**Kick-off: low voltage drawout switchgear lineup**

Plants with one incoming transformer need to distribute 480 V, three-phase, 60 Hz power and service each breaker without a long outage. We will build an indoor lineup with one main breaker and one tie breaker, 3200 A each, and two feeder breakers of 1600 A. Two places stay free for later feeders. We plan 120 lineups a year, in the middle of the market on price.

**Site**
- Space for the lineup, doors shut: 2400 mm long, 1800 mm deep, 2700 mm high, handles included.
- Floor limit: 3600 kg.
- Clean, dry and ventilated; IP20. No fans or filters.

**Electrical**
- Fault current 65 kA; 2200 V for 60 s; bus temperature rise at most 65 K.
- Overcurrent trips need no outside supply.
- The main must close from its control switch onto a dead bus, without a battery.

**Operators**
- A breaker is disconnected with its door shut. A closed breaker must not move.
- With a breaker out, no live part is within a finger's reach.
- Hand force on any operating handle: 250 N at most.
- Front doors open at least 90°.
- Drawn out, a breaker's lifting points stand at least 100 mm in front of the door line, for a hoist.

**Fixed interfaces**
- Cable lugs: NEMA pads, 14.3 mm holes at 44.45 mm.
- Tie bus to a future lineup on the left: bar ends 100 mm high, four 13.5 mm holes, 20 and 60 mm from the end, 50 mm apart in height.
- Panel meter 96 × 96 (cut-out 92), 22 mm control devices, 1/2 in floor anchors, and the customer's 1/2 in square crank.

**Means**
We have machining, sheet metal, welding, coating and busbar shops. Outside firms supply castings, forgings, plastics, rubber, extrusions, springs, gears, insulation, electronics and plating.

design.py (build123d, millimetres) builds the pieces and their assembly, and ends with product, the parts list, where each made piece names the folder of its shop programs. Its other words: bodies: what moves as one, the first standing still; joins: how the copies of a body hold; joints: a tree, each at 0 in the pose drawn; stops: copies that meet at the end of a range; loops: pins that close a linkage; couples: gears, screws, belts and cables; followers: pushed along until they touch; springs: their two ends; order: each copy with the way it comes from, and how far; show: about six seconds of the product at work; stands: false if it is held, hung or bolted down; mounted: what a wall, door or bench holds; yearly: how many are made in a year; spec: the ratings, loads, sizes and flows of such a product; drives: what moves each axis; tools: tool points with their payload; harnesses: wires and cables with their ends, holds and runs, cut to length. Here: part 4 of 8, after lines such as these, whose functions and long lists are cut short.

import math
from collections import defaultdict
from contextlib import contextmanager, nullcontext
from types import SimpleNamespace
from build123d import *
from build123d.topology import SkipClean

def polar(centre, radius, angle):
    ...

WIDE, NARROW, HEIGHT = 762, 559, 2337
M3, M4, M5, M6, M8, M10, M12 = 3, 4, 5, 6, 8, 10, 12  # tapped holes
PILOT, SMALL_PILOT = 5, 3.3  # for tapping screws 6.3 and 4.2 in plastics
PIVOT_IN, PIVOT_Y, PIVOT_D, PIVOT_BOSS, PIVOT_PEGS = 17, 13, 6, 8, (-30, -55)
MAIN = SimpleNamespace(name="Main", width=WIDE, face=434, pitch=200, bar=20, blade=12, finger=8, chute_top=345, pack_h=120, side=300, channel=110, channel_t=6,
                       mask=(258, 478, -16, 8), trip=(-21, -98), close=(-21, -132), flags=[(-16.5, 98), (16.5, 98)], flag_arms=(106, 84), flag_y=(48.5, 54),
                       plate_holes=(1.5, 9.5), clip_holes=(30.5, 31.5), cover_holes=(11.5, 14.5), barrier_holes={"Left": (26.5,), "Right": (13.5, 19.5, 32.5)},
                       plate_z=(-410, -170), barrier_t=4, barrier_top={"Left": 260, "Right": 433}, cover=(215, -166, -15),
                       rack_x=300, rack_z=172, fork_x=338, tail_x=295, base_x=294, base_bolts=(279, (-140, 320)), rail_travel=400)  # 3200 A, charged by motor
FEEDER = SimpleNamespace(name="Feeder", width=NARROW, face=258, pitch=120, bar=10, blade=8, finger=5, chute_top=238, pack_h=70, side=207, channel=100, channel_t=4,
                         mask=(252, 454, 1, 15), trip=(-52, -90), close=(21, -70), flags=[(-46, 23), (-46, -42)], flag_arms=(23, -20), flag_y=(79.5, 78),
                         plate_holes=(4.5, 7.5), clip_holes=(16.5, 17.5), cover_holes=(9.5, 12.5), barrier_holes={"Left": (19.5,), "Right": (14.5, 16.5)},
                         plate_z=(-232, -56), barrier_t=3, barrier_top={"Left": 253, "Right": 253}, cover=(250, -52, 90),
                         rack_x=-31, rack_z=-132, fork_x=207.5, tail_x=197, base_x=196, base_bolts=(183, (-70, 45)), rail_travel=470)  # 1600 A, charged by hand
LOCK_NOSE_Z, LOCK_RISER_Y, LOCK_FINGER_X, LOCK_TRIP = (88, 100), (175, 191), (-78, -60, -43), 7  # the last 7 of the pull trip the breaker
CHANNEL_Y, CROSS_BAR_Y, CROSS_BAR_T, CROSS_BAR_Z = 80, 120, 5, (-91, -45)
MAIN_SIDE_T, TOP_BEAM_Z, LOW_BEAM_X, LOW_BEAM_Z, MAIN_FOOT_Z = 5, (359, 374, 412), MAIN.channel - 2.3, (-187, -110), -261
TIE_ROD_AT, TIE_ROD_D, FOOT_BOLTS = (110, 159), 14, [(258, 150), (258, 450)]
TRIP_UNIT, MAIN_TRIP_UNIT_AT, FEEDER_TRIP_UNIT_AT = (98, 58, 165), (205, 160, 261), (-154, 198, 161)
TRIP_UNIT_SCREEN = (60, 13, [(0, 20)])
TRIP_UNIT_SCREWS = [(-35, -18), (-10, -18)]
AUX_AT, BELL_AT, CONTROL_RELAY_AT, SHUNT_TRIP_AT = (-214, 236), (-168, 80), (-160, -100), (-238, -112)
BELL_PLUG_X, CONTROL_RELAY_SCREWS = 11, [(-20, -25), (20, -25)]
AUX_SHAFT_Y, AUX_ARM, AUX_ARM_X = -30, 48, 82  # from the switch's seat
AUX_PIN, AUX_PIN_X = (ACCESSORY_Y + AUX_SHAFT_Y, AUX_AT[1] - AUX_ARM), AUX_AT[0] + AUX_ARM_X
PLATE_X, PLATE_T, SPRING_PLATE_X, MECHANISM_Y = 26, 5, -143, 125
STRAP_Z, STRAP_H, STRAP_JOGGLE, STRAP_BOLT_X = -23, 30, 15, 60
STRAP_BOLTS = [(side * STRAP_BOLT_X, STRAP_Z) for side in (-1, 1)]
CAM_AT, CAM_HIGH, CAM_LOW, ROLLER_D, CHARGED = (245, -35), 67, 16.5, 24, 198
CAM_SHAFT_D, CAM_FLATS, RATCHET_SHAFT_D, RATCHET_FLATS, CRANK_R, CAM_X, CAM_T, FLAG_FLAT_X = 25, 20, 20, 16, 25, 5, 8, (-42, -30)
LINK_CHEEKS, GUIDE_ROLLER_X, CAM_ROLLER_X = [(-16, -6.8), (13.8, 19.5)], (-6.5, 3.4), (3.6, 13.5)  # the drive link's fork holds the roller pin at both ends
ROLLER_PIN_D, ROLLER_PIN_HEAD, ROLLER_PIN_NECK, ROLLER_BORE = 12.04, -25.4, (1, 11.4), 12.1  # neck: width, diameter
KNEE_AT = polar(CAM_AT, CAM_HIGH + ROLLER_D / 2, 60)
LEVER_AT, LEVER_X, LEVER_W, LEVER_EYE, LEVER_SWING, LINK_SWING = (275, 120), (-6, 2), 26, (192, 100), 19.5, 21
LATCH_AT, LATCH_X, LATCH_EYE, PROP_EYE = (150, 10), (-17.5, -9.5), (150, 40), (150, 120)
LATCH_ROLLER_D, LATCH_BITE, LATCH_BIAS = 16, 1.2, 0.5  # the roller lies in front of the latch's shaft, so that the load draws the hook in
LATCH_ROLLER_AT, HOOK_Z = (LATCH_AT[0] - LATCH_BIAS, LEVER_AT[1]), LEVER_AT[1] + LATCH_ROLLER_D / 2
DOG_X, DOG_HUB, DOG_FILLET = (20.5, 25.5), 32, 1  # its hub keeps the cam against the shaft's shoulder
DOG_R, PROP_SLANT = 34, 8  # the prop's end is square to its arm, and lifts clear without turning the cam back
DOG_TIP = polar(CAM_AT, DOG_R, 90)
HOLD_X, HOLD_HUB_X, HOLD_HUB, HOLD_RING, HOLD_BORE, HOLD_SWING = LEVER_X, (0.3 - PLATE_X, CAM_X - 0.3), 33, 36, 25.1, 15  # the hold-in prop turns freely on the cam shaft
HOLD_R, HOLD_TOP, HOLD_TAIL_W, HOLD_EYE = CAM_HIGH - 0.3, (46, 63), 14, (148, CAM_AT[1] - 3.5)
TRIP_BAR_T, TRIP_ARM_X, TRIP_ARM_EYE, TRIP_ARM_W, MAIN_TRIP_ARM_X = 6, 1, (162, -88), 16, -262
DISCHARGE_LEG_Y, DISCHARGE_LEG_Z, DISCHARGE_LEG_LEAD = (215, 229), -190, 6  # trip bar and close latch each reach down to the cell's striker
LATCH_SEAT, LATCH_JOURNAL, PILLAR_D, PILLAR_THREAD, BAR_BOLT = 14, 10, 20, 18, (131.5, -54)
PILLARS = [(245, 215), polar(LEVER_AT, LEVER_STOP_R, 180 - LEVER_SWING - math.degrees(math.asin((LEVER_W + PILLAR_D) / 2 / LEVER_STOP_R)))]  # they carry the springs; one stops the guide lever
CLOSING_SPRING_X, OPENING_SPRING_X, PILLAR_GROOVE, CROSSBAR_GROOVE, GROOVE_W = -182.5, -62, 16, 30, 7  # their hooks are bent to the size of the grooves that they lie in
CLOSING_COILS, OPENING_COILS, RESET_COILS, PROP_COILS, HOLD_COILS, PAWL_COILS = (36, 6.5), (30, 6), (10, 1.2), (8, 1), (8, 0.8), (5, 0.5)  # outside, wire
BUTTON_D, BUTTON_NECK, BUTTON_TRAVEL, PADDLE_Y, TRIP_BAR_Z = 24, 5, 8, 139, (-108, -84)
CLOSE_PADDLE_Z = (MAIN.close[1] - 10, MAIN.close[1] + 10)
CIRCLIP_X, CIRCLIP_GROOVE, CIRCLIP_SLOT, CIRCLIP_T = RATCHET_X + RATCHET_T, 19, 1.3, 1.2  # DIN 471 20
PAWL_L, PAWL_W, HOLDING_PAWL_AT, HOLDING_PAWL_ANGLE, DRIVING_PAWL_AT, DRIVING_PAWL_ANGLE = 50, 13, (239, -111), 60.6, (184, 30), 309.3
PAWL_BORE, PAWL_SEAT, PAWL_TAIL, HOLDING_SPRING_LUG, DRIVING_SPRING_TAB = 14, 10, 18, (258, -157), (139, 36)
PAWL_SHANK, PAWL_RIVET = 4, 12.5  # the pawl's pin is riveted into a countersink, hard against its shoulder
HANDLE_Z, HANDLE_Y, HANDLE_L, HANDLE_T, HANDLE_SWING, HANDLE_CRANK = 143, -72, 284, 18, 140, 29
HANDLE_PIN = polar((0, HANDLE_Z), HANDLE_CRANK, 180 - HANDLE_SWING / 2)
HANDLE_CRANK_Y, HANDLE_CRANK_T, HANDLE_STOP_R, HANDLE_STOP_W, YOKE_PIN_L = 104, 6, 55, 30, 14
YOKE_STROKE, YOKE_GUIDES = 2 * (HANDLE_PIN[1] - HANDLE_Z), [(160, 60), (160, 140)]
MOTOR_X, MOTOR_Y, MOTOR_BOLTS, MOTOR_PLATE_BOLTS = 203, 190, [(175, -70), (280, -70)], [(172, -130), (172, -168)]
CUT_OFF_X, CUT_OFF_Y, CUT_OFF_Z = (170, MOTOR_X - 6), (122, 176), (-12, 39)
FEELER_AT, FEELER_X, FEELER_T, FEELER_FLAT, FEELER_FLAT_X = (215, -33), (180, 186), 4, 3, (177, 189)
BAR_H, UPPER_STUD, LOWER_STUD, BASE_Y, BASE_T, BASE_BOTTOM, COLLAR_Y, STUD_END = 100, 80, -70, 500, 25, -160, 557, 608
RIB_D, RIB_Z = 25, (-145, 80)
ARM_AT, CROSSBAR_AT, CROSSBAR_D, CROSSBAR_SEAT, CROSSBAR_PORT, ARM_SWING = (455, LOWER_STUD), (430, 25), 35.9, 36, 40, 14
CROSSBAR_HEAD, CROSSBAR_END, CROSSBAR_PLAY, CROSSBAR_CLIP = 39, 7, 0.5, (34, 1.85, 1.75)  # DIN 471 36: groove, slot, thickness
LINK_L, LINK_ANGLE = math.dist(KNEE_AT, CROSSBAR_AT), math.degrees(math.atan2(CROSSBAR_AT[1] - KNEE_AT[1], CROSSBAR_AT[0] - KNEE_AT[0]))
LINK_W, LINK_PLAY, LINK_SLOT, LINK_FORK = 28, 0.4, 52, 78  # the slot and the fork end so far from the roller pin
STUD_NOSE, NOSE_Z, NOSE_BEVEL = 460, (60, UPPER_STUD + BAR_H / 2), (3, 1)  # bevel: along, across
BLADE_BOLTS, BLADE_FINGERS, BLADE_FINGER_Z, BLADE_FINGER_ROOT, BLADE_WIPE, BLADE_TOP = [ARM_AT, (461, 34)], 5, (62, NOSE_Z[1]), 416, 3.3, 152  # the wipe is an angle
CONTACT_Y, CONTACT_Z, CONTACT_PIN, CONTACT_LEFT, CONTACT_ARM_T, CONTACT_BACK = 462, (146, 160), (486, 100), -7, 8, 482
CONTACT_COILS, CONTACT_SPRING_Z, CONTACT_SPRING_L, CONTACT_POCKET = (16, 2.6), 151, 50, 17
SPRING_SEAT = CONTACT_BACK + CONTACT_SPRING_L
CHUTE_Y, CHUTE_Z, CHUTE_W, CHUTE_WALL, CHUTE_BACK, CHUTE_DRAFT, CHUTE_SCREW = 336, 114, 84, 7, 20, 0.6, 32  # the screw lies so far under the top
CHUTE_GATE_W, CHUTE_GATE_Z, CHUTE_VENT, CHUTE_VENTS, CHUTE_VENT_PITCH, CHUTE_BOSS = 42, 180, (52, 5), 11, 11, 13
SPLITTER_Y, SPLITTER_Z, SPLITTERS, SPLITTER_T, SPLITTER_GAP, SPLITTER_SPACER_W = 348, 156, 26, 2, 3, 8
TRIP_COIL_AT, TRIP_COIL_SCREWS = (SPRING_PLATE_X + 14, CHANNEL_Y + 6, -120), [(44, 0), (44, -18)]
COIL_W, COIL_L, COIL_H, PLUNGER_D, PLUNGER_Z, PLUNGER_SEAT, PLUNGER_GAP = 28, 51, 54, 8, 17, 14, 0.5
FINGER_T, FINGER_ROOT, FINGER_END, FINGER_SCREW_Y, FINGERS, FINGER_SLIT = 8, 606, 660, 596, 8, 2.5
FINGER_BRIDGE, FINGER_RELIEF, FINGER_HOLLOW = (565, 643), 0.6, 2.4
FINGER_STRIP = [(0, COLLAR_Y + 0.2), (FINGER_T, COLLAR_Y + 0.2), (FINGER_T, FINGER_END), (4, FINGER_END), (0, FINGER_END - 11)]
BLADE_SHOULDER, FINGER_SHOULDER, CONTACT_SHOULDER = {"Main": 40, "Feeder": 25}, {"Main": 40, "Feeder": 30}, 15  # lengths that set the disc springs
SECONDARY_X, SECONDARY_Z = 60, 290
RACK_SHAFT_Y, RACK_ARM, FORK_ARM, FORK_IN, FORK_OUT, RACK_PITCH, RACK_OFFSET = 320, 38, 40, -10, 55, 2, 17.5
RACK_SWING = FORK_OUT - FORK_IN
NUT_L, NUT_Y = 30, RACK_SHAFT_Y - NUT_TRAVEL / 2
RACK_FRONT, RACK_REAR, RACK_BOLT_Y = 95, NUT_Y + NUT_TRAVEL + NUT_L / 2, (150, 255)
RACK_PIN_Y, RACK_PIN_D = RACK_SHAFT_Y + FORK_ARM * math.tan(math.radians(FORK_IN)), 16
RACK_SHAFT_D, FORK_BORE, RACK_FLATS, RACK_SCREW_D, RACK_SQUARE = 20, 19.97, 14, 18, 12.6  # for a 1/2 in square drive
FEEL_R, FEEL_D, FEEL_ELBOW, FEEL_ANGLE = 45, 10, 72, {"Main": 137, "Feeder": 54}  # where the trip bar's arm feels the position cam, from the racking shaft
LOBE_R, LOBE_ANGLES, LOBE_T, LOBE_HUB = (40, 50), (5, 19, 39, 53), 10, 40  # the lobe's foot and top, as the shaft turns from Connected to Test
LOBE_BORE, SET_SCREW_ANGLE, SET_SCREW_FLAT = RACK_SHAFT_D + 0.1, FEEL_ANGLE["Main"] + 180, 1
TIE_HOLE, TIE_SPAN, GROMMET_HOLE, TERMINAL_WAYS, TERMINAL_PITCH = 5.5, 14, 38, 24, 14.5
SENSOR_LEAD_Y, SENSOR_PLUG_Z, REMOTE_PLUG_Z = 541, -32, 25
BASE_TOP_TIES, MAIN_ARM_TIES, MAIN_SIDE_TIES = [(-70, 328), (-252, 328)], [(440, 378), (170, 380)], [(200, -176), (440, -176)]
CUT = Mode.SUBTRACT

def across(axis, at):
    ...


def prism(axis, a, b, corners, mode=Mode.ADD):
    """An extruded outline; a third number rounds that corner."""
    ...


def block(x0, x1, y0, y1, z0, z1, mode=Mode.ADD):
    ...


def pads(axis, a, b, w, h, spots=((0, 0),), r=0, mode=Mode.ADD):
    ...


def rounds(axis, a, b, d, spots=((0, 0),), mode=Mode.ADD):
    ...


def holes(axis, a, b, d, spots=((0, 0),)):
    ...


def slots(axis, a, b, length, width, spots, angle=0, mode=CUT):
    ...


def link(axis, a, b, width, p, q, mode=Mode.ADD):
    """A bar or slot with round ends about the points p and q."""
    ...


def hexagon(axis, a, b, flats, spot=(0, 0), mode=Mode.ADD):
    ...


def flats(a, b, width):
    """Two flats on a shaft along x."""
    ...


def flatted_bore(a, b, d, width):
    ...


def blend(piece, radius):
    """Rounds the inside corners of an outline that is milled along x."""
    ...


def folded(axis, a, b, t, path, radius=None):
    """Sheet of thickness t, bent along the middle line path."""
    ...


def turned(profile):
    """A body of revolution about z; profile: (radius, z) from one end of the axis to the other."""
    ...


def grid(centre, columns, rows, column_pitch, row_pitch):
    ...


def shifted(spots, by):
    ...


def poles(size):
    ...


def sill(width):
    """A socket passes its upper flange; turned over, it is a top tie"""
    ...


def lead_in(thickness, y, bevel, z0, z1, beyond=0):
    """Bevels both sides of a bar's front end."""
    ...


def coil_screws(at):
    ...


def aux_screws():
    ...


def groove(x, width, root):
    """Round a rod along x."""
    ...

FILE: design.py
def pawl_pin(end):
    journal, head = PAWL_BORE / 2 - 0.04, PAWL_BORE / 2 + 2
    with BuildPart() as pin:
        turned([*end, (PAWL_SEAT / 2, 0), (journal, 0), (journal, PAWL_W + 0.4), (head, PAWL_W + 0.4), (head, PAWL_W + 3)])
    return pin.part


def make_pawl_pin():
    return pawl_pin([(PAWL_RIVET / 2, -PAWL_SHANK), (PAWL_SEAT / 2, (PAWL_RIVET - PAWL_SEAT) / 2 - PAWL_SHANK)])


def pawl_seat(x0, x1, at):
    """The hole for a pawl's pin, countersunk from the left."""
    sunk = (PAWL_RIVET - PAWL_SEAT) / 2 + x1 - x0 - PAWL_SHANK
    holes("x", x0, x1, PAWL_SEAT, [at])
    with Locations(Location((x0, *at), (0, 90, 0))):
        Cone(PAWL_SEAT / 2 + sunk, PAWL_SEAT / 2, sunk, align=(Align.CENTER, Align.CENTER, Align.MIN), mode=CUT)


def make_guide_lever():
    """Its curved face keeps the link's rollers on the cam for as long as the trip latch holds the roller on its nose down."""
    (y, z), face, half, tip, (eye_y, eye_z) = LEVER_AT, math.dist(ARM_AT, KNEE_AT) + ROLLER_D / 2, LEVER_W / 2, LATCH_ROLLER_AT[0] - 8, LEVER_EYE
    arm = [(y - 5, 70, 10), (*polar(ARM_AT, face + LEVER_W + 2, 153), 30), (*polar(ARM_AT, face + LEVER_W, 164), 3), polar(ARM_AT, face, 164), polar(ARM_AT, face, 141)]
    nose = [(220, z + half, 20), (tip, z + 8, 6), (tip, z - 8, 6), (eye_y - 5, z - 11, 4.5), (eye_y - 5, eye_z - 5, 4), (eye_y + 5, eye_z - 5, 4), (eye_y + 5, z - half, 4.5), (y - 5, z - half, 8)]
    with BuildPart() as lever:
        prism("x", *LEVER_X, [*arm, (y + 15, z + half, 13), *nose])
        holes("x", *LEVER_X, 2 * face, [ARM_AT])
        holes("x", *LEVER_X, LATCH_SEAT, [LEVER_AT])
        holes("x", *LEVER_X, M6, [LATCH_ROLLER_AT])
        holes("x", *LEVER_X, 4, [LEVER_EYE])
    return lever.part


def make_trip_latch():
    """Holds the roller of the guide lever. Under the 3.6 kN of a 65 kA fault it lets go at 54 N on the trip bar. Its foot balances hook and bar."""
    z, stem, tip = HOOK_Z, LATCH_ROLLER_AT[0] - LATCH_ROLLER_D / 2, LATCH_ROLLER_AT[0] + LATCH_BITE
    with BuildPart() as latch:
        rounds("x", *LATCH_X, 24, [LATCH_AT])
        prism("x", *LATCH_X, [(142, 10), (stem - 13, 60), (stem - 13, z), (stem - 8, z + 26, 2), (stem - 3, z + 26), (tip, z + 2), (tip, z), (stem, z), (stem, 60), (158, 10),
                              (183, -60), (183, TRIP_BAR_Z[0], 5), (PADDLE_Y + 6, TRIP_BAR_Z[0]), (PADDLE_Y + 6, TRIP_BAR_Z[1] - 2), (160, TRIP_BAR_Z[1] - 2, 2), (160, -60)])
        rounds("x", *LATCH_X, 10, [LATCH_EYE])
        holes("x", *LATCH_X, LATCH_SEAT, [LATCH_AT])
        holes("x", *LATCH_X, 4, [LATCH_EYE])
    return latch.part


def latch_shaft(seat, shoulder):
    end = PLATE_X + PLATE_T
    with BuildPart() as shaft:
        rounds("x", -end, end, LATCH_JOURNAL - 0.07)
        rounds("x", 0.2 - PLATE_X, seat[0], LATCH_SEAT + 2)
        rounds("x", *seat, LATCH_SEAT + 0.04)
        rounds("x", seat[1], shoulder, LATCH_SEAT - 0.5)
    return shaft.part


def position_arm(size, x):
    """Rides on the position cam, which holds the breaker trip-free anywhere between Connected and Test."""
    shaft, faces = (RACK_SHAFT_Y, size.rack_z - RACK_ARM), (x - TRIP_BAR_T / 2, x + TRIP_BAR_T / 2)
    elbow, nose = (polar(shaft, radius, FEEL_ANGLE[size.name]) for radius in (FEEL_ELBOW, FEEL_R))
    link("x", *faces, TRIP_ARM_W, (TRIP_ARM_EYE[0] + 14, sum(TRIP_BAR_Z) / 2), elbow)
    link("x", *faces, FEEL_D, elbow, nose)


def discharge_leg(top, under):
    """The corners of a leg that hangs from an arm between these heights."""
    (front, rear), z, lead = DISCHARGE_LEG_Y, DISCHARGE_LEG_Z, DISCHARGE_LEG_LEAD
    return [(rear, top, 8), (rear, z, 3), (front + lead, z), (front, z + lead), (front, under, 6)]


def trip_bar(size):
    """Its right end is folded back for the spring of the hold-in prop. A large breaker's has a finger that the lock bar pulls."""
    y, rear, (low, high), arm = PADDLE_Y + TRIP_BAR_T / 2, TRIP_ARM_EYE[0] + 18, TRIP_BAR_Z, (TRIP_ARM_X - TRIP_BAR_T / 2, TRIP_ARM_X + TRIP_BAR_T / 2)
    left = [(MAIN_TRIP_ARM_X, rear), (MAIN_TRIP_ARM_X, y)] if size is MAIN else [(-140, y)]
    with BuildPart() as bar:
        folded("z", low, high, TRIP_BAR_T, [*left, (TRIP_ARM_X, y), (TRIP_ARM_X, rear)])
        prism("x", *arm, [(rear, high), *discharge_leg(low + 4, low - 12), (rear, low)])
        position_arm(size, MAIN_TRIP_ARM_X if size is MAIN else TRIP_ARM_X)
        holes("x", *arm, 3, [TRIP_ARM_EYE])
        if size is MAIN:
            (x0, x1, tip), (chin, top) = LOCK_FINGER_X, LOCK_NOSE_Z
            prism("y", PADDLE_Y, PADDLE_Y + TRIP_BAR_T, [(x0, high), (x1, high), (x1, chin - 30, 6), (tip, chin - 8, 6), (tip, top, 3), (x0, top, 3)])
    return bar.part


def make_close_latch():
    """Its finger props the closing dog when the spring is charged. A large breaker's button and closing coil push its paddle."""
    t, x, front, (low, high) = DOG_X[1] - DOG_X[0], sum(DOG_X) / 2, PADDLE_Y + 5, CLOSE_PADDLE_Z
    with BuildPart() as latch:
        rounds("x", *DOG_X, 24, [LATCH_AT])
        prism("x", *DOG_X, [(front, 18), polar(DOG_TIP, 9, 90 - PROP_SLANT), polar(DOG_TIP, -3.5, 90 - PROP_SLANT), (215, 2), (157, 2, 4), (157, -96, 10), (172, -128, 6),
                            *discharge_leg(-128, low), (front + 1.5 * t, low), (front + 1.5 * t, high + 4), (front, high + 11)])
        folded("z", low, high, t, [(x, front + 2 * t), (x, front - t / 2), (-DOG_X[1], front - t / 2)], 1.5 * t)
        pads("x", *DOG_X, 10, 20, [(front, FEEDER.close[1])], 2)  # for a feeder's close button
        link("x", *DOG_X, 10, LATCH_AT, PROP_EYE)
        holes("x", *DOG_X, LATCH_JOURNAL, [LATCH_AT])
        holes("x", *DOG_X, 4, [PROP_EYE])
    return latch.part

def make_roller_pin():
    """Its head guides the link along the middle plate."""
    (left, _), (_, right) = LINK_CHEEKS
    with BuildPart() as pin:
        rounds("x", ROLLER_PIN_HEAD, left, 16)
        rounds("x", left, right, ROLLER_PIN_D)
        groove(left + ROLLER_PIN_NECK[0] / 2, *ROLLER_PIN_NECK)  # relief for grinding
    return pin.part


def roller(x0, x1, bore):
    with BuildPart() as ring:
        rounds("x", x0, x1, ROLLER_D)
        holes("x", x0, x1, bore)
    return ring.part


def link_blank():
    """Along y, from the roller pin."""
    faces, eye = (LINK_CHEEKS[0][0], LINK_CHEEKS[1][1]), (LINK_L, 0)
    with BuildPart() as plate:
        link("x", *faces, LINK_W, (0, 0), eye)
        rounds("x", *faces, CROSSBAR_SEAT + 15, [eye])
        blend(plate, 9)
        holes("x", *faces, 12)
        holes("x", *faces, CROSSBAR_D + 0.2, [eye])
    return plate.part


def drive_link(size):
    """Its fork lies round both rollers, and its shank between the blades of the middle pole."""
    (left, slot_left), (slot_right, right), half = *LINK_CHEEKS, (size.bar - LINK_PLAY) / 2
    with BuildPart() as rod:
        add(link_blank())
        block(slot_left, slot_right, -LINK_W, LINK_SLOT, -LINK_W, LINK_W, CUT)
        for x0, x1 in ((left, -half), (half, right)):
            block(x0, x1, LINK_FORK, LINK_L + LINK_W, -LINK_W, LINK_W, CUT)
    return rod.part


def coil_spring(outside, wire, length):
    with BuildPart() as spring:
        rounds("z", 0, length, outside)
        holes("z", 0, length, outside - 2 * wire)
    return spring.part


def spring_ends(coils, p, p_radius, q, q_radius):
    """Where the coils of a spring that is hooked over two pins or eyes begin and end, at the middle of the wire."""
    way, wire = (Vector(q) - Vector(p)).normalized(), coils[1]
    return Vector(p) + way * (p_radius + wire / 2), Vector(q) - way * (q_radius + wire / 2)


CRANK_PIN_AT = (CLOSING_SPRING_X, CAM_AT[0], CAM_AT[1] + CRANK_R)
CLOSING_SPRING = spring_ends(CLOSING_COILS, CRANK_PIN_AT, 8, (CLOSING_SPRING_X, *PILLARS[0]), PILLAR_D / 2)
OPENING_SPRING = spring_ends(OPENING_COILS, (OPENING_SPRING_X, *CROSSBAR_AT), CROSSBAR_D / 2, (OPENING_SPRING_X, *PILLARS[1]), PILLAR_D / 2)
RESET_SPRING = spring_ends(RESET_COILS, (sum(LATCH_X) / 2, *LATCH_EYE), 5.5, (sum(LEVER_X) / 2, *LEVER_EYE), 6)
PROP_SPRING = spring_ends(PROP_COILS, (21.5, *PROP_EYE), 5, (21.5, *PILLARS[1]), PILLAR_D / 2)
HOLD_SPRING = spring_ends(HOLD_COILS, (sum(HOLD_X) / 2, *HOLD_EYE), 5, (TRIP_ARM_X, *TRIP_ARM_EYE), 5.5)
HOLDING_SPRING = spring_ends(PAWL_COILS, (PLATE_X + 7, *polar(HOLDING_PAWL_AT, -PAWL_TAIL, HOLDING_PAWL_ANGLE)), 3.1, (PLATE_X + 2.5, *HOLDING_SPRING_LUG), 9)
DRIVING_SPRING = spring_ends(PAWL_COILS, (PLATE_X + 13, *polar(DRIVING_PAWL_AT, -PAWL_TAIL, DRIVING_PAWL_ANGLE)), 3.1, (PLATE_X + 17, *DRIVING_SPRING_TAB), 0.4)


def make_handle_shaft():
    with BuildPart() as shaft:
        rounds("y", -40, HANDLE_CRANK_Y + HANDLE_CRANK_T, 15.95)
        rounds("y", 93.3, HANDLE_CRANK_Y, 20)
        holes("x", -8, 8, 6, [(-20, 0)])
    return shaft.part


def make_handle_crank():
    """Its tail, square to the crank, reaches forward into the channel's stop slot."""
    y0, y1, middle = HANDLE_CRANK_Y, HANDLE_CRANK_Y + HANDLE_CRANK_T, HANDLE_CRANK_Y + HANDLE_CRANK_T / 2
    with BuildPart() as crank:
        link("y", y0, y1, HANDLE_STOP_W, (0, 0), (0, HANDLE_CRANK))
        folded("z", -HANDLE_STOP_W / 2, HANDLE_STOP_W / 2, HANDLE_CRANK_T, [(0, middle), (-HANDLE_STOP_R, middle), (-HANDLE_STOP_R, CHANNEL_Y - 3)])
        holes("y", y0, y1, 16)
        holes("y", y0, y1, 8, [(0, HANDLE_CRANK)])
    return crank.part


def make_charging_yoke():
    """The handle's crank pin slides it down, and its pawl turns the ratchet on by one tooth."""
    x0, x1, (py, pz), (tab_y, tab_z) = PLATE_X + PLATE_T + 0.3, PLATE_X + PLATE_T + 4.3, DRIVING_PAWL_AT, DRIVING_SPRING_TAB
    with BuildPart() as yoke:
        folded("z", 136, 208, 4, [(-HANDLE_CRANK - 14, 114), (x0 + 2, 114), (x0 + 2, 145)])
        prism("x", x0, x1, [(145, 208), (218, 208, 6), (218, 70, 10), (py + 16, pz + 8, 4), (py + 16, pz - 16, 8), (145, pz - 16, 4)])
        folded("z", tab_z - 6, tab_z + 6, 4, [(x1 + 15, tab_y - 2), (x0 + 2, tab_y - 2), (x0 + 2, 150)])  # the pawl's spring hooks over it
        link("y", 112, 116, 8.2, (-HANDLE_CRANK - 1, HANDLE_PIN[1]), (HANDLE_PIN[0] + 1, HANDLE_PIN[1]), CUT)
        for y, z in YOKE_GUIDES:
            link("x", x0, x1, 8.2, (y, z - 1), (y, z + YOKE_STROKE + 1), CUT)
        pawl_seat(x0, x1, DRIVING_PAWL_AT)
    return yoke.part


# ---------------------------------------------------------------- racking gear; x = 0 is the plate that carries it, z = 0 the screw
def make_racking_bracket():
    with BuildPart() as bracket:
        folded("z", -21, 21, 4, [(36, RACK_FRONT + 2), (2, RACK_FRONT + 2), (2, RACK_REAR + 2), (36, RACK_REAR + 2)])
        holes("y", RACK_FRONT, RACK_FRONT + 4, RACK_SCREW_D + 0.3, [(RACK_OFFSET, 0)])
        holes("y", RACK_REAR, RACK_REAR + 4, 12.2, [(RACK_OFFSET, 0)])
    return bracket.part


def make_main_racking_bracket():
    with BuildPart() as bracket:
        add(make_racking_bracket())
        prism("y", RACK_FRONT, RACK_FRONT + 4, [(36, 21), (44, 21), (44, -36, 3), (9, -36, 3), (9, -21), (36, -21)])
        slots("y", RACK_FRONT, RACK_FRONT + 4, 26, 9, [(26.5, -24)])  # for a padlock
        holes("x", 0, 4, M6, [(y, 0) for y in RACK_BOLT_Y])
    return bracket.part


def make_racking_screw():
    with BuildPart() as screw:
        pads("y", RACK_FRONT - 14, RACK_FRONT - 1, RACK_SQUARE, RACK_SQUARE)
        rounds("y", RACK_FRONT - 1, NUT_Y - NUT_L / 2, RACK_SCREW_D)
        rounds("y", NUT_Y - NUT_L / 2, NUT_Y - NUT_L / 2 + 4, 13)  # thread relief
        rounds("y", NUT_Y - NUT_L / 2 + 4, RACK_REAR, 16)
        rounds("y", RACK_REAR, RACK_REAR + 4.2, 11.9)
        rounds("y", RACK_REAR + 4.2, RACK_REAR + 7.2, 7.8)  # thread relief
        rounds("y", RACK_REAR + 7.2, RACK_REAR + 18, 10)
    return screw.part


def make_racking_nut():
    with BuildPart() as nut:
        block(4.2, 30, -NUT_L / 2, NUT_L / 2, -14, 14)
        block(4.2, 7.7, NUT_L / 2 - 4, NUT_L / 2, -14, 14, CUT)  # clears the bracket's bend
        rounds("x", 30, 37, 12)
        holes("y", -NUT_L / 2, NUT_L / 2, 16, [(RACK_OFFSET, 0)])
    return nut.part


def make_racking_lever():
    angle = 90 + RACK_SWING / 2
    with BuildPart() as lever:
        rounds("x", 0, 6, 40)
        link("x", 0, 6, 32, (0, 0), polar((0, 0), 36.5, angle))
        link("x", 0, 6, 12.2, polar((0, 0), RACK_ARM - 1, angle), polar((0, 0), 60, angle), CUT)
        holes("x", 0, 6, 25.1)
    return lever.part


def racking_shaft(size):
    end = size.fork_x + 8
    with BuildPart() as shaft:
        rounds("x", -end, end, RACK_SHAFT_D)
        if size is FEEDER:
            rounds("x", 0.3 - size.tail_x, size.tail_x - 0.3, 25)
        else:
            with BuildSketch(across("x", MAIN_TRIP_ARM_X - 7)), PolarLocations(RACK_SHAFT_D / 2, 1, SET_SCREW_ANGLE + FORK_IN):
                Rectangle(2 * SET_SCREW_FLAT, RACK_SHAFT_D)
            extrude(amount=14, mode=CUT)
        flats(-end, -size.fork_x, RACK_FLATS + 0.03)
        flats(size.fork_x, end, RACK_FLATS + 0.03)
    return shaft.part


def make_racking_fork():
    """Its short prong is flared: it clears the cell's pin at Disconnect, yet reaches past it and draws the breaker in by its flank"""
    half = RACK_PIN_D / 2 + 0.2
    with BuildPart() as fork:
        rounds("x", 0, 8, 40)
        prism("x", 0, 8, [(-20, 0), (20, 0), (22, 72, 6), (12, 72), (half, FORK_ARM - 1), (0, FORK_ARM - 1), (0, 84), (-half - 4, 84), (-20, 72, 6)])
        link("x", 0, 8, 2 * half, (0, FORK_ARM - 1), (0, 120), CUT)
        flatted_bore(0, 8, FORK_BORE, RACK_FLATS)
    return fork.part


def position_cam(bore):
    """At Connected, the trip bar's arm lies along its y"""
    centre, (foot, top), faces = (0, 0), LOBE_R, (-LOBE_T / 2, LOBE_T / 2)
    rise, up, down, fall = LOBE_ANGLES
    with BuildPart() as cam:
        prism("x", *faces, [polar(centre, LOBE_HUB / 2, rise - 60), polar(centre, foot, rise), polar(centre, top, up), polar(centre, 1.1 * top, (up + down) / 2),
                            polar(centre, top, down), polar(centre, foot, fall), polar(centre, LOBE_HUB / 2, fall + 60)])
        rounds("x", *faces, 2 * top, mode=Mode.INTERSECT)
        rounds("x", *faces, LOBE_HUB)
        holes("x", *faces, bore)
    return cam.part


def make_feeder_position_cam():
    return position_cam(25.1)


def make_main_position_cam():
    with BuildPart() as cam:
        add(position_cam(LOBE_BORE))
        holes("y", -LOBE_HUB / 2, 0, M5)  # its set screw bears on a flat of the shaft
    return cam.part


def make_racking_spacer():
    with BuildPart() as tube:
        rounds("x", -MAIN.fork_x, -MAIN.side - 0.3, 25)
        holes("x", -MAIN.fork_x, -MAIN.side, RACK_SHAFT_D + 0.1)
    return tube.part


def make_racking_blocker():
    """On the rod across a large breaker. While the contacts are closed, its finger lies under the square of the racking screw and bars the crank"""
    x, front, top = MAIN.side - MAIN_SIDE_T - 1.8, RACK_FRONT - 8 - TIE_ROD_AT[0], MAIN.rack_z - RACK_SQUARE / 2 - 3 - TIE_ROD_AT[1]
    with BuildPart() as lever:
        folded("z", top - 8, top, 3, [(x, -14), (x, front), (MAIN.rack_x + RACK_OFFSET + RACK_SQUARE / 2, front)])
        prism("x", x - 1.5, x + 1.5, [(-14, top), (-7, 13, 6), (13, 13, 6), (13, -13, 6), (-7, -13, 6), (-14, top - 8)])
        holes("x", x - 1.5, x + 1.5, TIE_ROD_D + 0.1)
    return lever.part


def make_interlock_fork():
    """Turns that rod with the crank of the auxiliary switch."""
    angle = math.degrees(math.atan2(AUX_PIN[1] - TIE_ROD_AT[1], AUX_PIN[0] - TIE_ROD_AT[0]))
    with BuildPart() as fork:
        link("x", 0, 4, 26, (0, 0), polar((0, 0), 30, angle))
        link("x", 0, 4, 8.3, polar((0, 0), 30, angle), polar((0, 0), 50, angle), CUT)
        holes("x", 0, 4, TIE_ROD_D + 0.1)
    return fork.part


def make_auxiliary_link():
    with BuildPart() as plate:
        link("x", 0, 5, 18, AUX_PIN, CROSSBAR_AT)
        rounds("x", 0, 5, CROSSBAR_SEAT + 16, [CROSSBAR_AT])
        blend(plate, 8)
        holes("x", 0, 5, 8.2, [AUX_PIN])
        holes("x", 0, 5, CROSSBAR_D + 0.2, [CROSSBAR_AT])
    return plate.part


# ---------------------------------------------------------------- poles
def base_bolts(size):
    return [(side * size.base_bolts[0], z) for side in (-1, 1) for z in size.base_bolts[1]]


def sensor_ties(size):
    return [(x - 40, BASE_BOTTOM + 8) for x in poles(size)]


def chute_screws(size):
    return [(x, size.chute_top - CHUTE_SCREW) for x in poles(size)]


def pole_base(size):
    y0, y1, top, springs_at = BASE_Y, BASE_Y + BASE_T, size.chute_top - 5, [(x, CONTACT_SPRING_Z) for x in poles(size)]
    collar, key = (UPPER_STUD - BAR_H / 2 - 10, CONTACT_SPRING_Z + 17), (NOSE_Z[1] + 4, CHUTE_GATE_Z - 0.3)
    with BuildPart() as base:
        pads("y", y0, y1, 2 * size.base_x, top - BASE_BOTTOM, [(0, (top + BASE_BOTTOM) / 2)], 10)
        pads("y", y1, COLLAR_Y, size.bar + 24, collar[1] - collar[0], [(x, sum(collar) / 2) for x in poles(size)], 8)
        pads("y", y0 - 10, y0, CHUTE_GATE_W - 0.6, key[1] - key[0], [(x, sum(key) / 2) for x in poles(size)], 3)  # the arc chutes hang on these
        pads("y", y0 - RIB_D, y0, 10, RIB_Z[1] - RIB_Z[0], grid((0, sum(RIB_Z) / 2), 2, 1, size.pitch, 0), 4)  # ribs between the phases
        if size is FEEDER:
            pads("y", y0 - RIB_D, y0, 20, STRAP_H + 6, STRAP_BOLTS, mode=CUT)
        pads("y", y0, COLLAR_Y, size.bar, BAR_H, [(x, z) for x in poles(size) for z in (UPPER_STUD, LOWER_STUD)], mode=CUT)
        holes("y", y0 - 10, SPRING_SEAT, CONTACT_POCKET, springs_at)
        holes("y", y0, y1, 9, base_bolts(size) + STRAP_BOLTS)
        holes("y", y0, y1, 7, chute_screws(size))
        holes("y", y0, y1, TIE_HOLE, sensor_ties(size))
        if size is MAIN:
            holes("y", y0, y1, TIE_HOLE, BASE_TOP_TIES)
            holes("y", y0, y1, 7, [(SECONDARY_X, SECONDARY_Z)])
            holes("y", y1 - 6, y1, 6.2, [(SECONDARY_X + 20, SECONDARY_Z)])
    return base.part


def upper_stud_blank(size):
    half, (low, high), foot = size.bar / 2, NOSE_Z, UPPER_STUD - BAR_H / 2
    with BuildPart() as stud:
        prism("x", -half, half, [(STUD_NOSE, high), (STUD_NOSE, low), (BASE_Y - 5, low - 10, 9), (BASE_Y - 5, foot), (STUD_END, foot), (STUD_END, high)])
        holes("x", -half, half, M10, [CONTACT_PIN])
        holes("x", -half, half, 11, [(FINGER_SCREW_Y, UPPER_STUD)])
    return stud.part


def upper_stud(size):
    """Its bevelled nose is the fixed main contact: the fingers of two blades wipe on to its sides."""
    with BuildPart() as stud:
        add(upper_stud_blank(size))
        lead_in(size.bar, STUD_NOSE, NOSE_BEVEL, *NOSE_Z, 5)
    return stud.part


def lower_stud(size):
    half = size.bar / 2
    with BuildPart() as stud:
        block(-half, half, ARM_AT[0] - 30, STUD_END, -BAR_H / 2, BAR_H / 2)
        holes("x", -half, half, 12.1, [(ARM_AT[0], 0)])
        holes("x", -half, half, 11, [(FINGER_SCREW_Y, 0)])
    return stud.part


def fixed_contact(size):
    """The fixed arcing contact. It follows the opening blades for 15 mm, until its chin meets the stud, and so parts after their fingers; its horn leads the arc into the chute."""
    half, (low, high), (y, z), chin = size.bar / 2, CONTACT_Z, CONTACT_PIN, (471, NOSE_Z[1] + 5.5)
    seat, lip = (CONTACT_SPRING_Z + CONTACT_POCKET / 2, CONTACT_SPRING_Z - CONTACT_POCKET / 2), CONTACT_BACK + 2
    with BuildPart() as contact:
        prism("x", CONTACT_LEFT, half, [(CONTACT_Y, low), (CONTACT_Y, high), (CONTACT_Y + 14, high + 8, 3), (lip, high + 5), (lip, seat[0]), (CONTACT_BACK, seat[0]),
                                        (CONTACT_BACK, seat[1]), (lip, seat[1]), (lip, chin[1] + 2), chin])
        prism("x", half, half + CONTACT_ARM_T, [(y - 12, z - 12, 10), (y + 12, z - 12, 10), (y + 12, z + 12, 6), (CONTACT_BACK, chin[1] + 2), (CONTACT_BACK, BLADE_TOP),
                                                (chin[0] - 4, BLADE_TOP), (chin[0] - 4, low - 3), (y - 12, chin[1] - 2)])
        holes("x", half, half + CONTACT_ARM_T, 12.3, [CONTACT_PIN])
    return contact.part


def blade_slits():
    """From under the lowest finger to over the highest."""
    low, high = BLADE_FINGER_Z
    return [low + k * (high - low + FINGER_SLIT) / BLADE_FINGERS - FINGER_SLIT / 2 for k in range(BLADE_FINGERS + 1)]


def blade_blank(size, side):
    """side: where it lies of its stud. Its heel meets the pole base when it is open."""
    (y, z), (low, high), swing, root = ARM_AT, BLADE_FINGER_Z, math.radians(ARM_SWING), BLADE_FINGER_ROOT - 2
    heel, wipe = z - (BASE_Y - y - 35 * math.cos(swing)) / math.sin(swing), math.tan(math.radians(BLADE_WIPE))
    faces, tips = sorted((0, side * size.blade)), [(STUD_NOSE + wipe * (height - z), height) for height in (low - FINGER_SLIT, high)]
    with BuildPart() as blade:
        prism("x", *faces, [(y + 35, heel), (y + 35, z + 25, 10), (y + 19, z + 60, 10), (y + 19, 40, 10), (*tips[0], 10), (*tips[1], 2), (y - 5, high, 8.5), (y - 15, BLADE_TOP, 4),
                            (y - 53, BLADE_TOP, 8), (y - 67, 100, 40), (y - 79, 25, 40), (y - 32, z, 20), (y - 32, heel, 15)])
        prism("x", *sorted((side * size.finger, side * size.blade)), [(root, BLADE_TOP + 1), (root, low - 10, 10), (BASE_Y, low - 10), (BASE_Y, BLADE_TOP + 1)], CUT)
        holes("x", *faces, 12.1 if side > 0 else M10, BLADE_BOLTS)
        holes("x", *faces, CROSSBAR_SEAT, [CROSSBAR_AT])
    return blade.part


def contact_blade(size, side):
    """Two blades float on the crossbar, and disc springs press them on the sides of both studs with 600 N. The silvered faces run in synthetic contact grease (friction 0.15);
    the opening and contact springs, with 310 N m at first and 210 at the end of the wipe, free them even dry.
    Their like currents draw them together: at 143 kA by 1.3 kN at each end, against 0.4 kN that part the contact spots."""
    with BuildPart() as blade:
        add(blade_blank(size, side))
        slots("x", -size.blade, size.blade, 2 * (BASE_Y - BLADE_FINGER_ROOT), FINGER_SLIT, [(BASE_Y, z) for z in blade_slits()])
    return blade.part


def arcing_contact(size):
    """Brazed to the left blade. It makes first and breaks last, and keeps the open blades apart."""
    (low, high), front, foot = CONTACT_Z, CONTACT_Y - 34, NOSE_Z[1] + 5
    with BuildPart() as tip:
        prism("x", -size.bar / 2, size.bar / 2 - 0.2, [(front, foot, 2), (CONTACT_Y - 10, foot, 3), (CONTACT_Y, low), (CONTACT_Y, high), (front + 12, high + 10, 4), (front, high - 6, 3)])
    return tip.part


def crossbar_span(size):
    """From the middle to its head, and to its circlip."""
    return size.pitch + size.bar / 2 + size.blade + CROSSBAR_PLAY


def crossbar(size):
    half, (root, slot, _) = crossbar_span(size), CROSSBAR_CLIP
    with BuildPart() as rod:
        rounds("x", -half - CROSSBAR_END, half, CROSSBAR_D)
        rounds("x", half, half + CROSSBAR_END, CROSSBAR_HEAD)
        chamfer(rod.edges().filter_by(GeomType.CIRCLE).sort_by(Axis.X)[0], 1.5)
        groove(-half - slot / 2, slot, root)
        groove(OPENING_SPRING_X, GROOVE_W, CROSSBAR_GROOVE)
    return rod.part


def chute_lean(z):
    return (z - CHUTE_Z) * math.tan(math.radians(CHUTE_DRAFT))


def chute_body(top, width, front, back, back_draft):
    """It narrows upward by the draft."""
    ends = []
    for z in (CHUTE_Z, top):
        y0, y1 = front + chute_lean(z), back - chute_lean(z) * back_draft
        with BuildSketch(across("z", z)) as end, Locations((0, (y0 + y1) / 2)):
            Rectangle(width - 2 * chute_lean(z), y1 - y0)
        ends.append(end.sketch)
    loft(ends)


def chute_room(size):
    """With the vents in the lid, which cool and slow the gas."""
    lid, middle = size.chute_top - CHUTE_WALL, (CHUTE_Y + CHUTE_WALL + BASE_Y - CHUTE_BACK) / 2
    with BuildPart() as room:
        chute_body(lid, CHUTE_W - 2 * CHUTE_WALL, CHUTE_Y + CHUTE_WALL, BASE_Y - CHUTE_BACK, True)
        with BuildSketch(across("z", lid)), Locations(*grid((0, middle), 1, CHUTE_VENTS, 0, CHUTE_VENT_PITCH)):
            Rectangle(*CHUTE_VENT)
        extrude(amount=CHUTE_WALL, taper=5)
    return room.part


def chute_coring(size):
    """The hollow in its back, round the gate and the boss of its screw."""
    outer, inner, foot = CHUTE_W / 2 - CHUTE_WALL, CHUTE_GATE_W / 2 + CHUTE_WALL, CHUTE_Z + CHUTE_WALL
    half = [(inner, CHUTE_GATE_Z + CHUTE_WALL), (inner, foot), (outer, foot), (outer - chute_lean(size.chute_top), size.chute_top - CHUTE_WALL)]
    with BuildPart() as coring:
        with BuildSketch(Plane.XZ.offset(-BASE_Y)):
            Polygon(*half, *((-x, z) for x, z in half[::-1]), align=None)
            with Locations((0, size.chute_top - CHUTE_SCREW)):
                Circle(CHUTE_BOSS / 2, mode=CUT)
        extrude(amount=CHUTE_BACK - CHUTE_WALL, taper=2)
    return coring.part


def arc_chute(size):
    with BuildPart() as chute:
        chute_body(size.chute_top, CHUTE_W, CHUTE_Y, BASE_Y, False)
        fillet([edge for edge in chute.faces().sort_by(Axis.Y)[0].edges() if edge.length > CHUTE_W], 6)
        add(chute_room(size), mode=CUT)
        add(chute_coring(size), mode=CUT)
        block(-CHUTE_GATE_W / 2, CHUTE_GATE_W / 2, BASE_Y - 2 * CHUTE_BACK, BASE_Y, CHUTE_Z, CHUTE_GATE_Z, CUT)
        holes("y", BASE_Y - 2 * CHUTE_BACK, BASE_Y, PILOT, [(0, size.chute_top - CHUTE_SCREW)])
    return chute.part


def splitter_pack(size):
    """Notched steel plates, bonded between pressboard spacers at their edges. They cut the arc into 27 of some 30 V each."""
    top, pitch, length = SPLITTER_Z + size.pack_h, SPLITTER_T + SPLITTER_GAP, SPLITTERS * (SPLITTER_T + SPLITTER_GAP) - SPLITTER_GAP
    edge = [(CHUTE_W / 2 - CHUTE_WALL - chute_lean(z), z) for z in (SPLITTER_Z, top)]
    half = [(14, SPLITTER_Z + 22), (20, SPLITTER_Z), *edge]
    with BuildPart() as pack:
        for k in range(SPLITTERS):
            prism("y", SPLITTER_Y + k * pitch, SPLITTER_Y + k * pitch + SPLITTER_T, [(0, SPLITTER_Z + 42), *half, *((-x, z) for x, z in half[::-1])])
        for side in (-1, 1):
            prism("y", SPLITTER_Y, SPLITTER_Y + length, [(side * x, z) for x, z in edge + shifted(edge[::-1], (-SPLITTER_SPACER_W, 0))])
    return pack.part


def finger_slits():
    return grid((FINGER_END, 0), 1, FINGERS - 1, 0, (BAR_H + FINGER_SLIT) / FINGERS)


def finger_comb(hole):
    """A bridge, hollow between its foot on the stud and its fingers' feet on the stab; each finger is thin enough to spring by itself."""
    with BuildPart() as comb:
        prism("z", -BAR_H / 2, BAR_H / 2, FINGER_STRIP)
        block(0, FINGER_RELIEF, *FINGER_BRIDGE, -BAR_H / 2, BAR_H / 2, CUT)
        block(0, FINGER_HOLLOW, FINGER_ROOT, FINGER_BRIDGE[1], -BAR_H / 2, BAR_H / 2, CUT)
        slots("x", 0, FINGER_T, 2 * (FINGER_END - FINGER_ROOT), FINGER_SLIT, finger_slits())
        holes("x", 0, FINGER_T, hole, [(FINGER_SCREW_Y, 0)])
    return comb.part


# ---------------------------------------------------------------- bought units of the breakers
def make_trip_unit():
    w, d, h = TRIP_UNIT
    with BuildPart() as case:
        pads("y", -d, 0, w, h, r=2)
        pads("y", -d - 1, -d, w - 4, 128, [(0, -2)])
        pads("y", -d - 1, 1.5 - d, *TRIP_UNIT_SCREEN, mode=CUT)
        rounds("y", -d - 2.5, -d - 1, 4, grid((-28, -7), 1, 2, 0, 10))  # lamps
        pads("y", -d - 2, -d - 1, 12, 12, grid((0, -30), 4, 1, 19, 0) + [(28.5, -12)], 2)
        terminal_plug(24 - d, 10, 70, (-w / 2 - 5, SENSOR_PLUG_Z), 1, 11)
        terminal_plug(24 - d, 10, 28, (-w / 2 - 5, REMOTE_PLUG_Z), 1, 5)
        holes("y", -10, 0, 4, TRIP_UNIT_SCREWS)
    return case.part


def terminal_plug(y, w, h, at, columns, rows):
    pads("y", y - 12, y, w, h, [at])
    holes("y", y - 12, y - 9, 3, grid(at, columns, rows, 5, 5))


def cover_heads(y, d, spots):
    """The slotted screws of a unit's own cover."""
    rounds("y", y - 0.3 * d, y, d, spots)
    pads("y", y - 0.3 * d, y - 0.1 * d, d, 0.15 * d, spots, mode=CUT)


def make_trip_coil():
    with BuildPart() as coil:
        pads("y", 0, COIL_L, COIL_W, COIL_H, r=2)
        holes("y", PLUNGER_SEAT, COIL_L, PLUNGER_D + 0.1, [(0, PLUNGER_Z)])
        holes("y", 0, 10, 4, coil_screws((0, 0)))
        holes("x", -COIL_W / 2, -4, 4, TRIP_COIL_SCREWS)
    return coil.part


def make_plunger():
    """Strikes to the rear, on the trip bar or the close paddle"""
    with BuildPart() as pin:
        rounds("y", PLUNGER_SEAT, PADDLE_Y - TRIP_COIL_AT[1] - PLUNGER_GAP, PLUNGER_D)
        chamfer(pin.edges().filter_by(GeomType.CIRCLE), 1)
    return pin.part


def make_auxiliary_switch():
    with BuildPart() as switch:
        pads("y", -60, -57, 108, 106, r=1)
        cover_heads(-60, 7, grid((-48, 2), 1, 2, 0, 76))
        pads("y", -57, 0, 100, 86, r=3)
        pads("y", -50, -10, 3, 104, grid((0, 0), 7, 1, 15, 0))
        holes("y", -10, 0, 4, shifted(aux_screws(), (-AUX_AT[0], -AUX_AT[1])))
        holes("x", 40, 50, 12, [(AUX_SHAFT_Y, 0)])
    return switch.part


def make_auxiliary_crank():
    y, x = AUX_SHAFT_Y, AUX_ARM_X
    with BuildPart() as crank:
        rounds("x", 40.1, x - 4, 11.9, [(y, 0)])
        folded("y", y - 12, y + 12, 4, [(70, -56), (70, 66), (92, 66), (92, 90)])
        link("x", x - 10, x, 22, (y, -AUX_ARM), (y, 46))
        holes("x", x - 10, x, M6, [(y, -AUX_ARM)])
    return crank.part


def make_bell_alarm():
    with BuildPart() as case:
        pads("y", -28, 0, 68, 100, r=4)
        rounds("y", -34, -28, 9, [(18, 2)])
        terminal_plug(-28, 16, 18, (-13, -28), 3, 1)
        terminal_plug(-28, 21, 18, (BELL_PLUG_X, -28), 4, 1)
        cover_heads(-28, 5, [*grid((0, 0), 2, 2, 57, 86), (0, 41), (0, -3)])
        holes("y", -12, 0, 4, grid((-10, 76 - BELL_AT[1]), 2, 1, 30, 0))
    return case.part


def make_control_relay():
    with BuildPart() as relay:
        block(-30, 30, 0, 14, -40, -11)
        pads("y", 14, 38, 60, 82, r=3)
        pads("y", 10, 14, 24, 36, [(-14, 14)], 2)
        holes("y", 0, 10, 4, CONTROL_RELAY_SCREWS)
    return relay.part


def make_charging_motor():
    """x = 0 is the gearbox's mounting face."""
    with BuildPart() as motor:
        rounds("z", 5, 118, 66, [(34, MOTOR_Y)])
        fillet(motor.faces().sort_by(Axis.Z)[-1].edges(), 8)
        rounds("z", 88, 90, 67.5, [(34, MOTOR_Y)])  # rim of the end cap
        rounds("z", 118, 124, 20, [(34, MOTOR_Y)])
        for spot in grid((34, MOTOR_Y), 2, 1, 41, 0):  # tie bolts
            hexagon("z", 118, 121, 7, spot)
            rounds("z", 121, 125, 4, [spot])
        rounds("z", -10, 5, 44, [(34, MOTOR_Y)])
        prism("x", 0, 52, [(162, -84, 8), (292, -84, 8), (292, 5, 25), (225, 5, 8), (215, -8), (162, -8, 4)])
        holes("x", 0, 45, 32, [CAM_AT])
        holes("x", 45, 52, 20.1, [CAM_AT])
        holes("x", 0, 16, 8, MOTOR_BOLTS)
    return motor.part


def make_cut_off_switch():
    (x0, x1), (y, z), corner = CUT_OFF_X, FEELER_AT, (CUT_OFF_Y[1] - 9, CUT_OFF_Z[0] + 9)
    with BuildPart() as switch:
        block(x0, x1, *CUT_OFF_Y, *CUT_OFF_Z)
        fillet(switch.edges().filter_by(Axis.X), 2)
        link("x", x1 - 2, x1, 20, corner, MOTOR_BOLTS[0])  # its foot lies under the motor's bolts
        link("x", x1 - 2, x1, 22, *MOTOR_BOLTS)
        holes("x", x1 - 2, x1, 9, MOTOR_BOLTS[:1])
        slots("x", x1 - 2, x1, 13, 9, MOTOR_BOLTS[1:], 90)  # sets it to open between the dead centre and the prop
        link("x", FEELER_X[0] - 4, FEELER_X[1] + 4, 16, corner, FEELER_AT)  # the operating head
        pads("x", FEELER_X[0] - 0.1, FEELER_X[1] + 0.1, 20, 20, [(y + 1, z - 1)], mode=CUT)
        rounds("x", FEELER_X[0] - 1, FEELER_X[1] + 1, 4, [FEELER_AT])
    return switch.part


def make_cut_off_feeler():
    """The switch's spring holds it up against the cam shaft, whose flat lets it rise and stop the motor"""
    z = CAM_AT[1] - (RATCHET_SHAFT_D + FEELER_T) / 2
    knee = (FEELER_AT[0] + FEELER_AT[1] - z, z)
    with BuildPart() as feeler:
        rounds("x", *FEELER_X, 9, [FEELER_AT])
        link("x", *FEELER_X, FEELER_T, FEELER_AT, knee)
        link("x", *FEELER_X, FEELER_T, knee, (CAM_AT[0] + 8, z))
        holes("x", *FEELER_X, 4.1, [FEELER_AT])
    return feeler.part


def make_motor_output():
    """A ratchet spanner on its hexagon overruns the freewheel, and charges the spring without control power."""
    with BuildPart() as hub:
        rounds("x", 0.5, 44.5, 31.9)
        rounds("x", 44.5, 53, 20)
        hexagon("x", 53, 67, 17)
        flatted_bore(0.5, 30, RATCHET_SHAFT_D, RATCHET_FLATS)
    return hub.part


# ---------------------------------------------------------------- standard parts
HEX_HEADS = {6: (10, 4), 8: (13, 5.3), 10: (16, 6.4), 12: (18, 7.5)}  # across flats, height
NUT_HEIGHTS = {8: 6.8, 10: 8.4, 12: 10.8}
SHOULDER_BOLTS = {10: (8, 13, 16, 7, 20), 12: (10, 16, 18, 9, 25)}  # thread and its length, head and its height, disc spring


def shank(d, length):
    return [(0.4 * d, -length), (d / 2, 0.1 * d - length), (d / 2, 0)]


def cross_recess(top, d):
    pads("z", top - 0.35 * d, top, d, 0.2 * d, mode=CUT)
    pads("z", top - 0.35 * d, top, 0.2 * d, d, mode=CUT)


def hex_bolt(d, length, washer=None):
    flats, height = HEX_HEADS[d]
    seat = washer[1] if washer else 0
    with BuildPart() as bolt:
        turned(shank(d, length))
        if washer:
            rounds("z", 0, seat, washer[0])
        hexagon("z", seat, seat + height, flats)
    return bolt.part


def hex_nut(d, insert=False):
    with BuildPart() as nut:
        hexagon("z", 0, NUT_HEIGHTS[d], HEX_HEADS[d][0])
        if insert:
            rounds("z", NUT_HEIGHTS[d], NUT_HEIGHTS[d] + 0.3 * d, 0.87 * HEX_HEADS[d][0])
        holes("z", 0, 2 * d, d)
    return nut.part


def pan_screw(d, length):
    with BuildPart() as screw:
        turned([*shank(d, length), (d, 0), (d, 0.35 * d), (0.61 * d, 0.77 * d)])
        cross_recess(0.77 * d, d)
    return screw.part


def tapping_screw(d, length):
    with BuildPart() as screw:
        turned([(0.1 * d, -length), (d / 2, 0.8 * d - length), (d / 2, 0), (0.95 * d, 0), (0.95 * d, 0.48 * d), (0.62 * d, 0.83 * d)])
        cross_recess(0.83 * d, d)
    return screw.part


def make_countersunk_screw():
    with BuildPart() as screw:
        turned([(3.2, -16), (4, -15.2), (4, -4.96), (8.96, 0)])
        hexagon("z", -3.5, 0, 5, mode=CUT)
    return screw.part


def make_set_screw():
    with BuildPart() as screw:
        turned([(1.75, -10), (2.5, -9.25), (2.5, 0)])
        hexagon("z", -3, 0, 2.5, mode=CUT)
    return screw.part

def shoulder_screw(d, length, thread, thread_length, head, head_height, slotted=True):
    with BuildPart() as screw:
        turned([(thread / 2, -length - thread_length), (thread / 2, -length), (d / 2, -length), (d / 2, 0), (head / 2, 0), (head / 2, head_height - 0.8), (head / 2 - 0.8, head_height)])
        if slotted:
            pads("z", head_height / 2, head_height, head, 0.2 * d, mode=CUT)
        else:
            hexagon("z", head_height / 3, head_height, d / 2, mode=CUT)
    return screw.part


def sprung_bolt(d, length, stack):
    """An ISO 7379 shoulder bolt with a stack of DIN 2093 disc springs under its head, as it is set; the origin lies under the stack."""
    thread, thread_length, head, head_height, disc = SHOULDER_BOLTS[d]
    with BuildPart() as bolt:
        add(Pos(0, 0, stack) * shoulder_screw(d, length, thread, thread_length, head, head_height, slotted=False))
        turned([(disc / 2 - 2 * (k % 2), stack * k / 6) for k in range(7)])
    return bolt.part


def blade_stack(size):
    return BLADE_SHOULDER[size.name] - size.bar - size.blade


def finger_stack(size):
    return FINGER_SHOULDER[size.name] - size.bar - FINGER_T - FINGER_RELIEF


def dowel(d, length):
    with BuildPart() as pin:
        rounds("z", 0, length, d)
        chamfer(pin.edges().filter_by(GeomType.CIRCLE), 0.1 * d)
    return pin.part


def make_hinge_pin():  # ISO 2341 A 6 x 50
    with BuildPart() as pin:
        turned([(PIVOT_D / 2 - 1, -50), (PIVOT_D / 2, -48), (PIVOT_D / 2, 0), (5, 0), (5, 1), (4, 2)])
    return pin.part


def make_e_clip():
    with BuildPart() as clip:
        rounds("z", 0, 0.7, 12)
        holes("z", 0, 0.7, 6)
        block(0, 7, -2.6, 2.6, 0, 0.7, CUT)
    return clip.part


def make_circlip():
    """DIN 471 20 x 1.2"""
    with BuildPart() as ring:
        rounds("z", 0, CIRCLIP_T, CIRCLIP_GROOVE + 4.2, [(0, 0.5)])
        pads("z", 0, CIRCLIP_T, 11.6, 6, [(0, -10.2)], 1.5)
        holes("z", 0, CIRCLIP_T, CIRCLIP_GROOVE)
        block(-1.8, 1.8, -14, 0, 0, CIRCLIP_T, CUT)
        holes("z", 0, CIRCLIP_T, 2, grid((0, -10.9), 2, 1, 7.6, 0))
    return ring.part


def make_crossbar_clip():
    """DIN 471 36 x 1.75"""
    groove, _, t = CROSSBAR_CLIP
    with BuildPart() as ring:
        rounds("z", 0, t, groove + 6.4, [(0, 0.8)])
        pads("z", 0, t, 16, 8, [(0, -18.4)], 2)
        holes("z", 0, t, groove)
        block(-2.5, 2.5, -24, 0, 0, t, CUT)
        holes("z", 0, t, 2.5, grid((0, -19.4), 2, 1, 10.4, 0))
    return ring.part


# ---------------------------------------------------------------- pieces that are sizes of the families above
def make_wide_sill():
    return sill(WIDE)
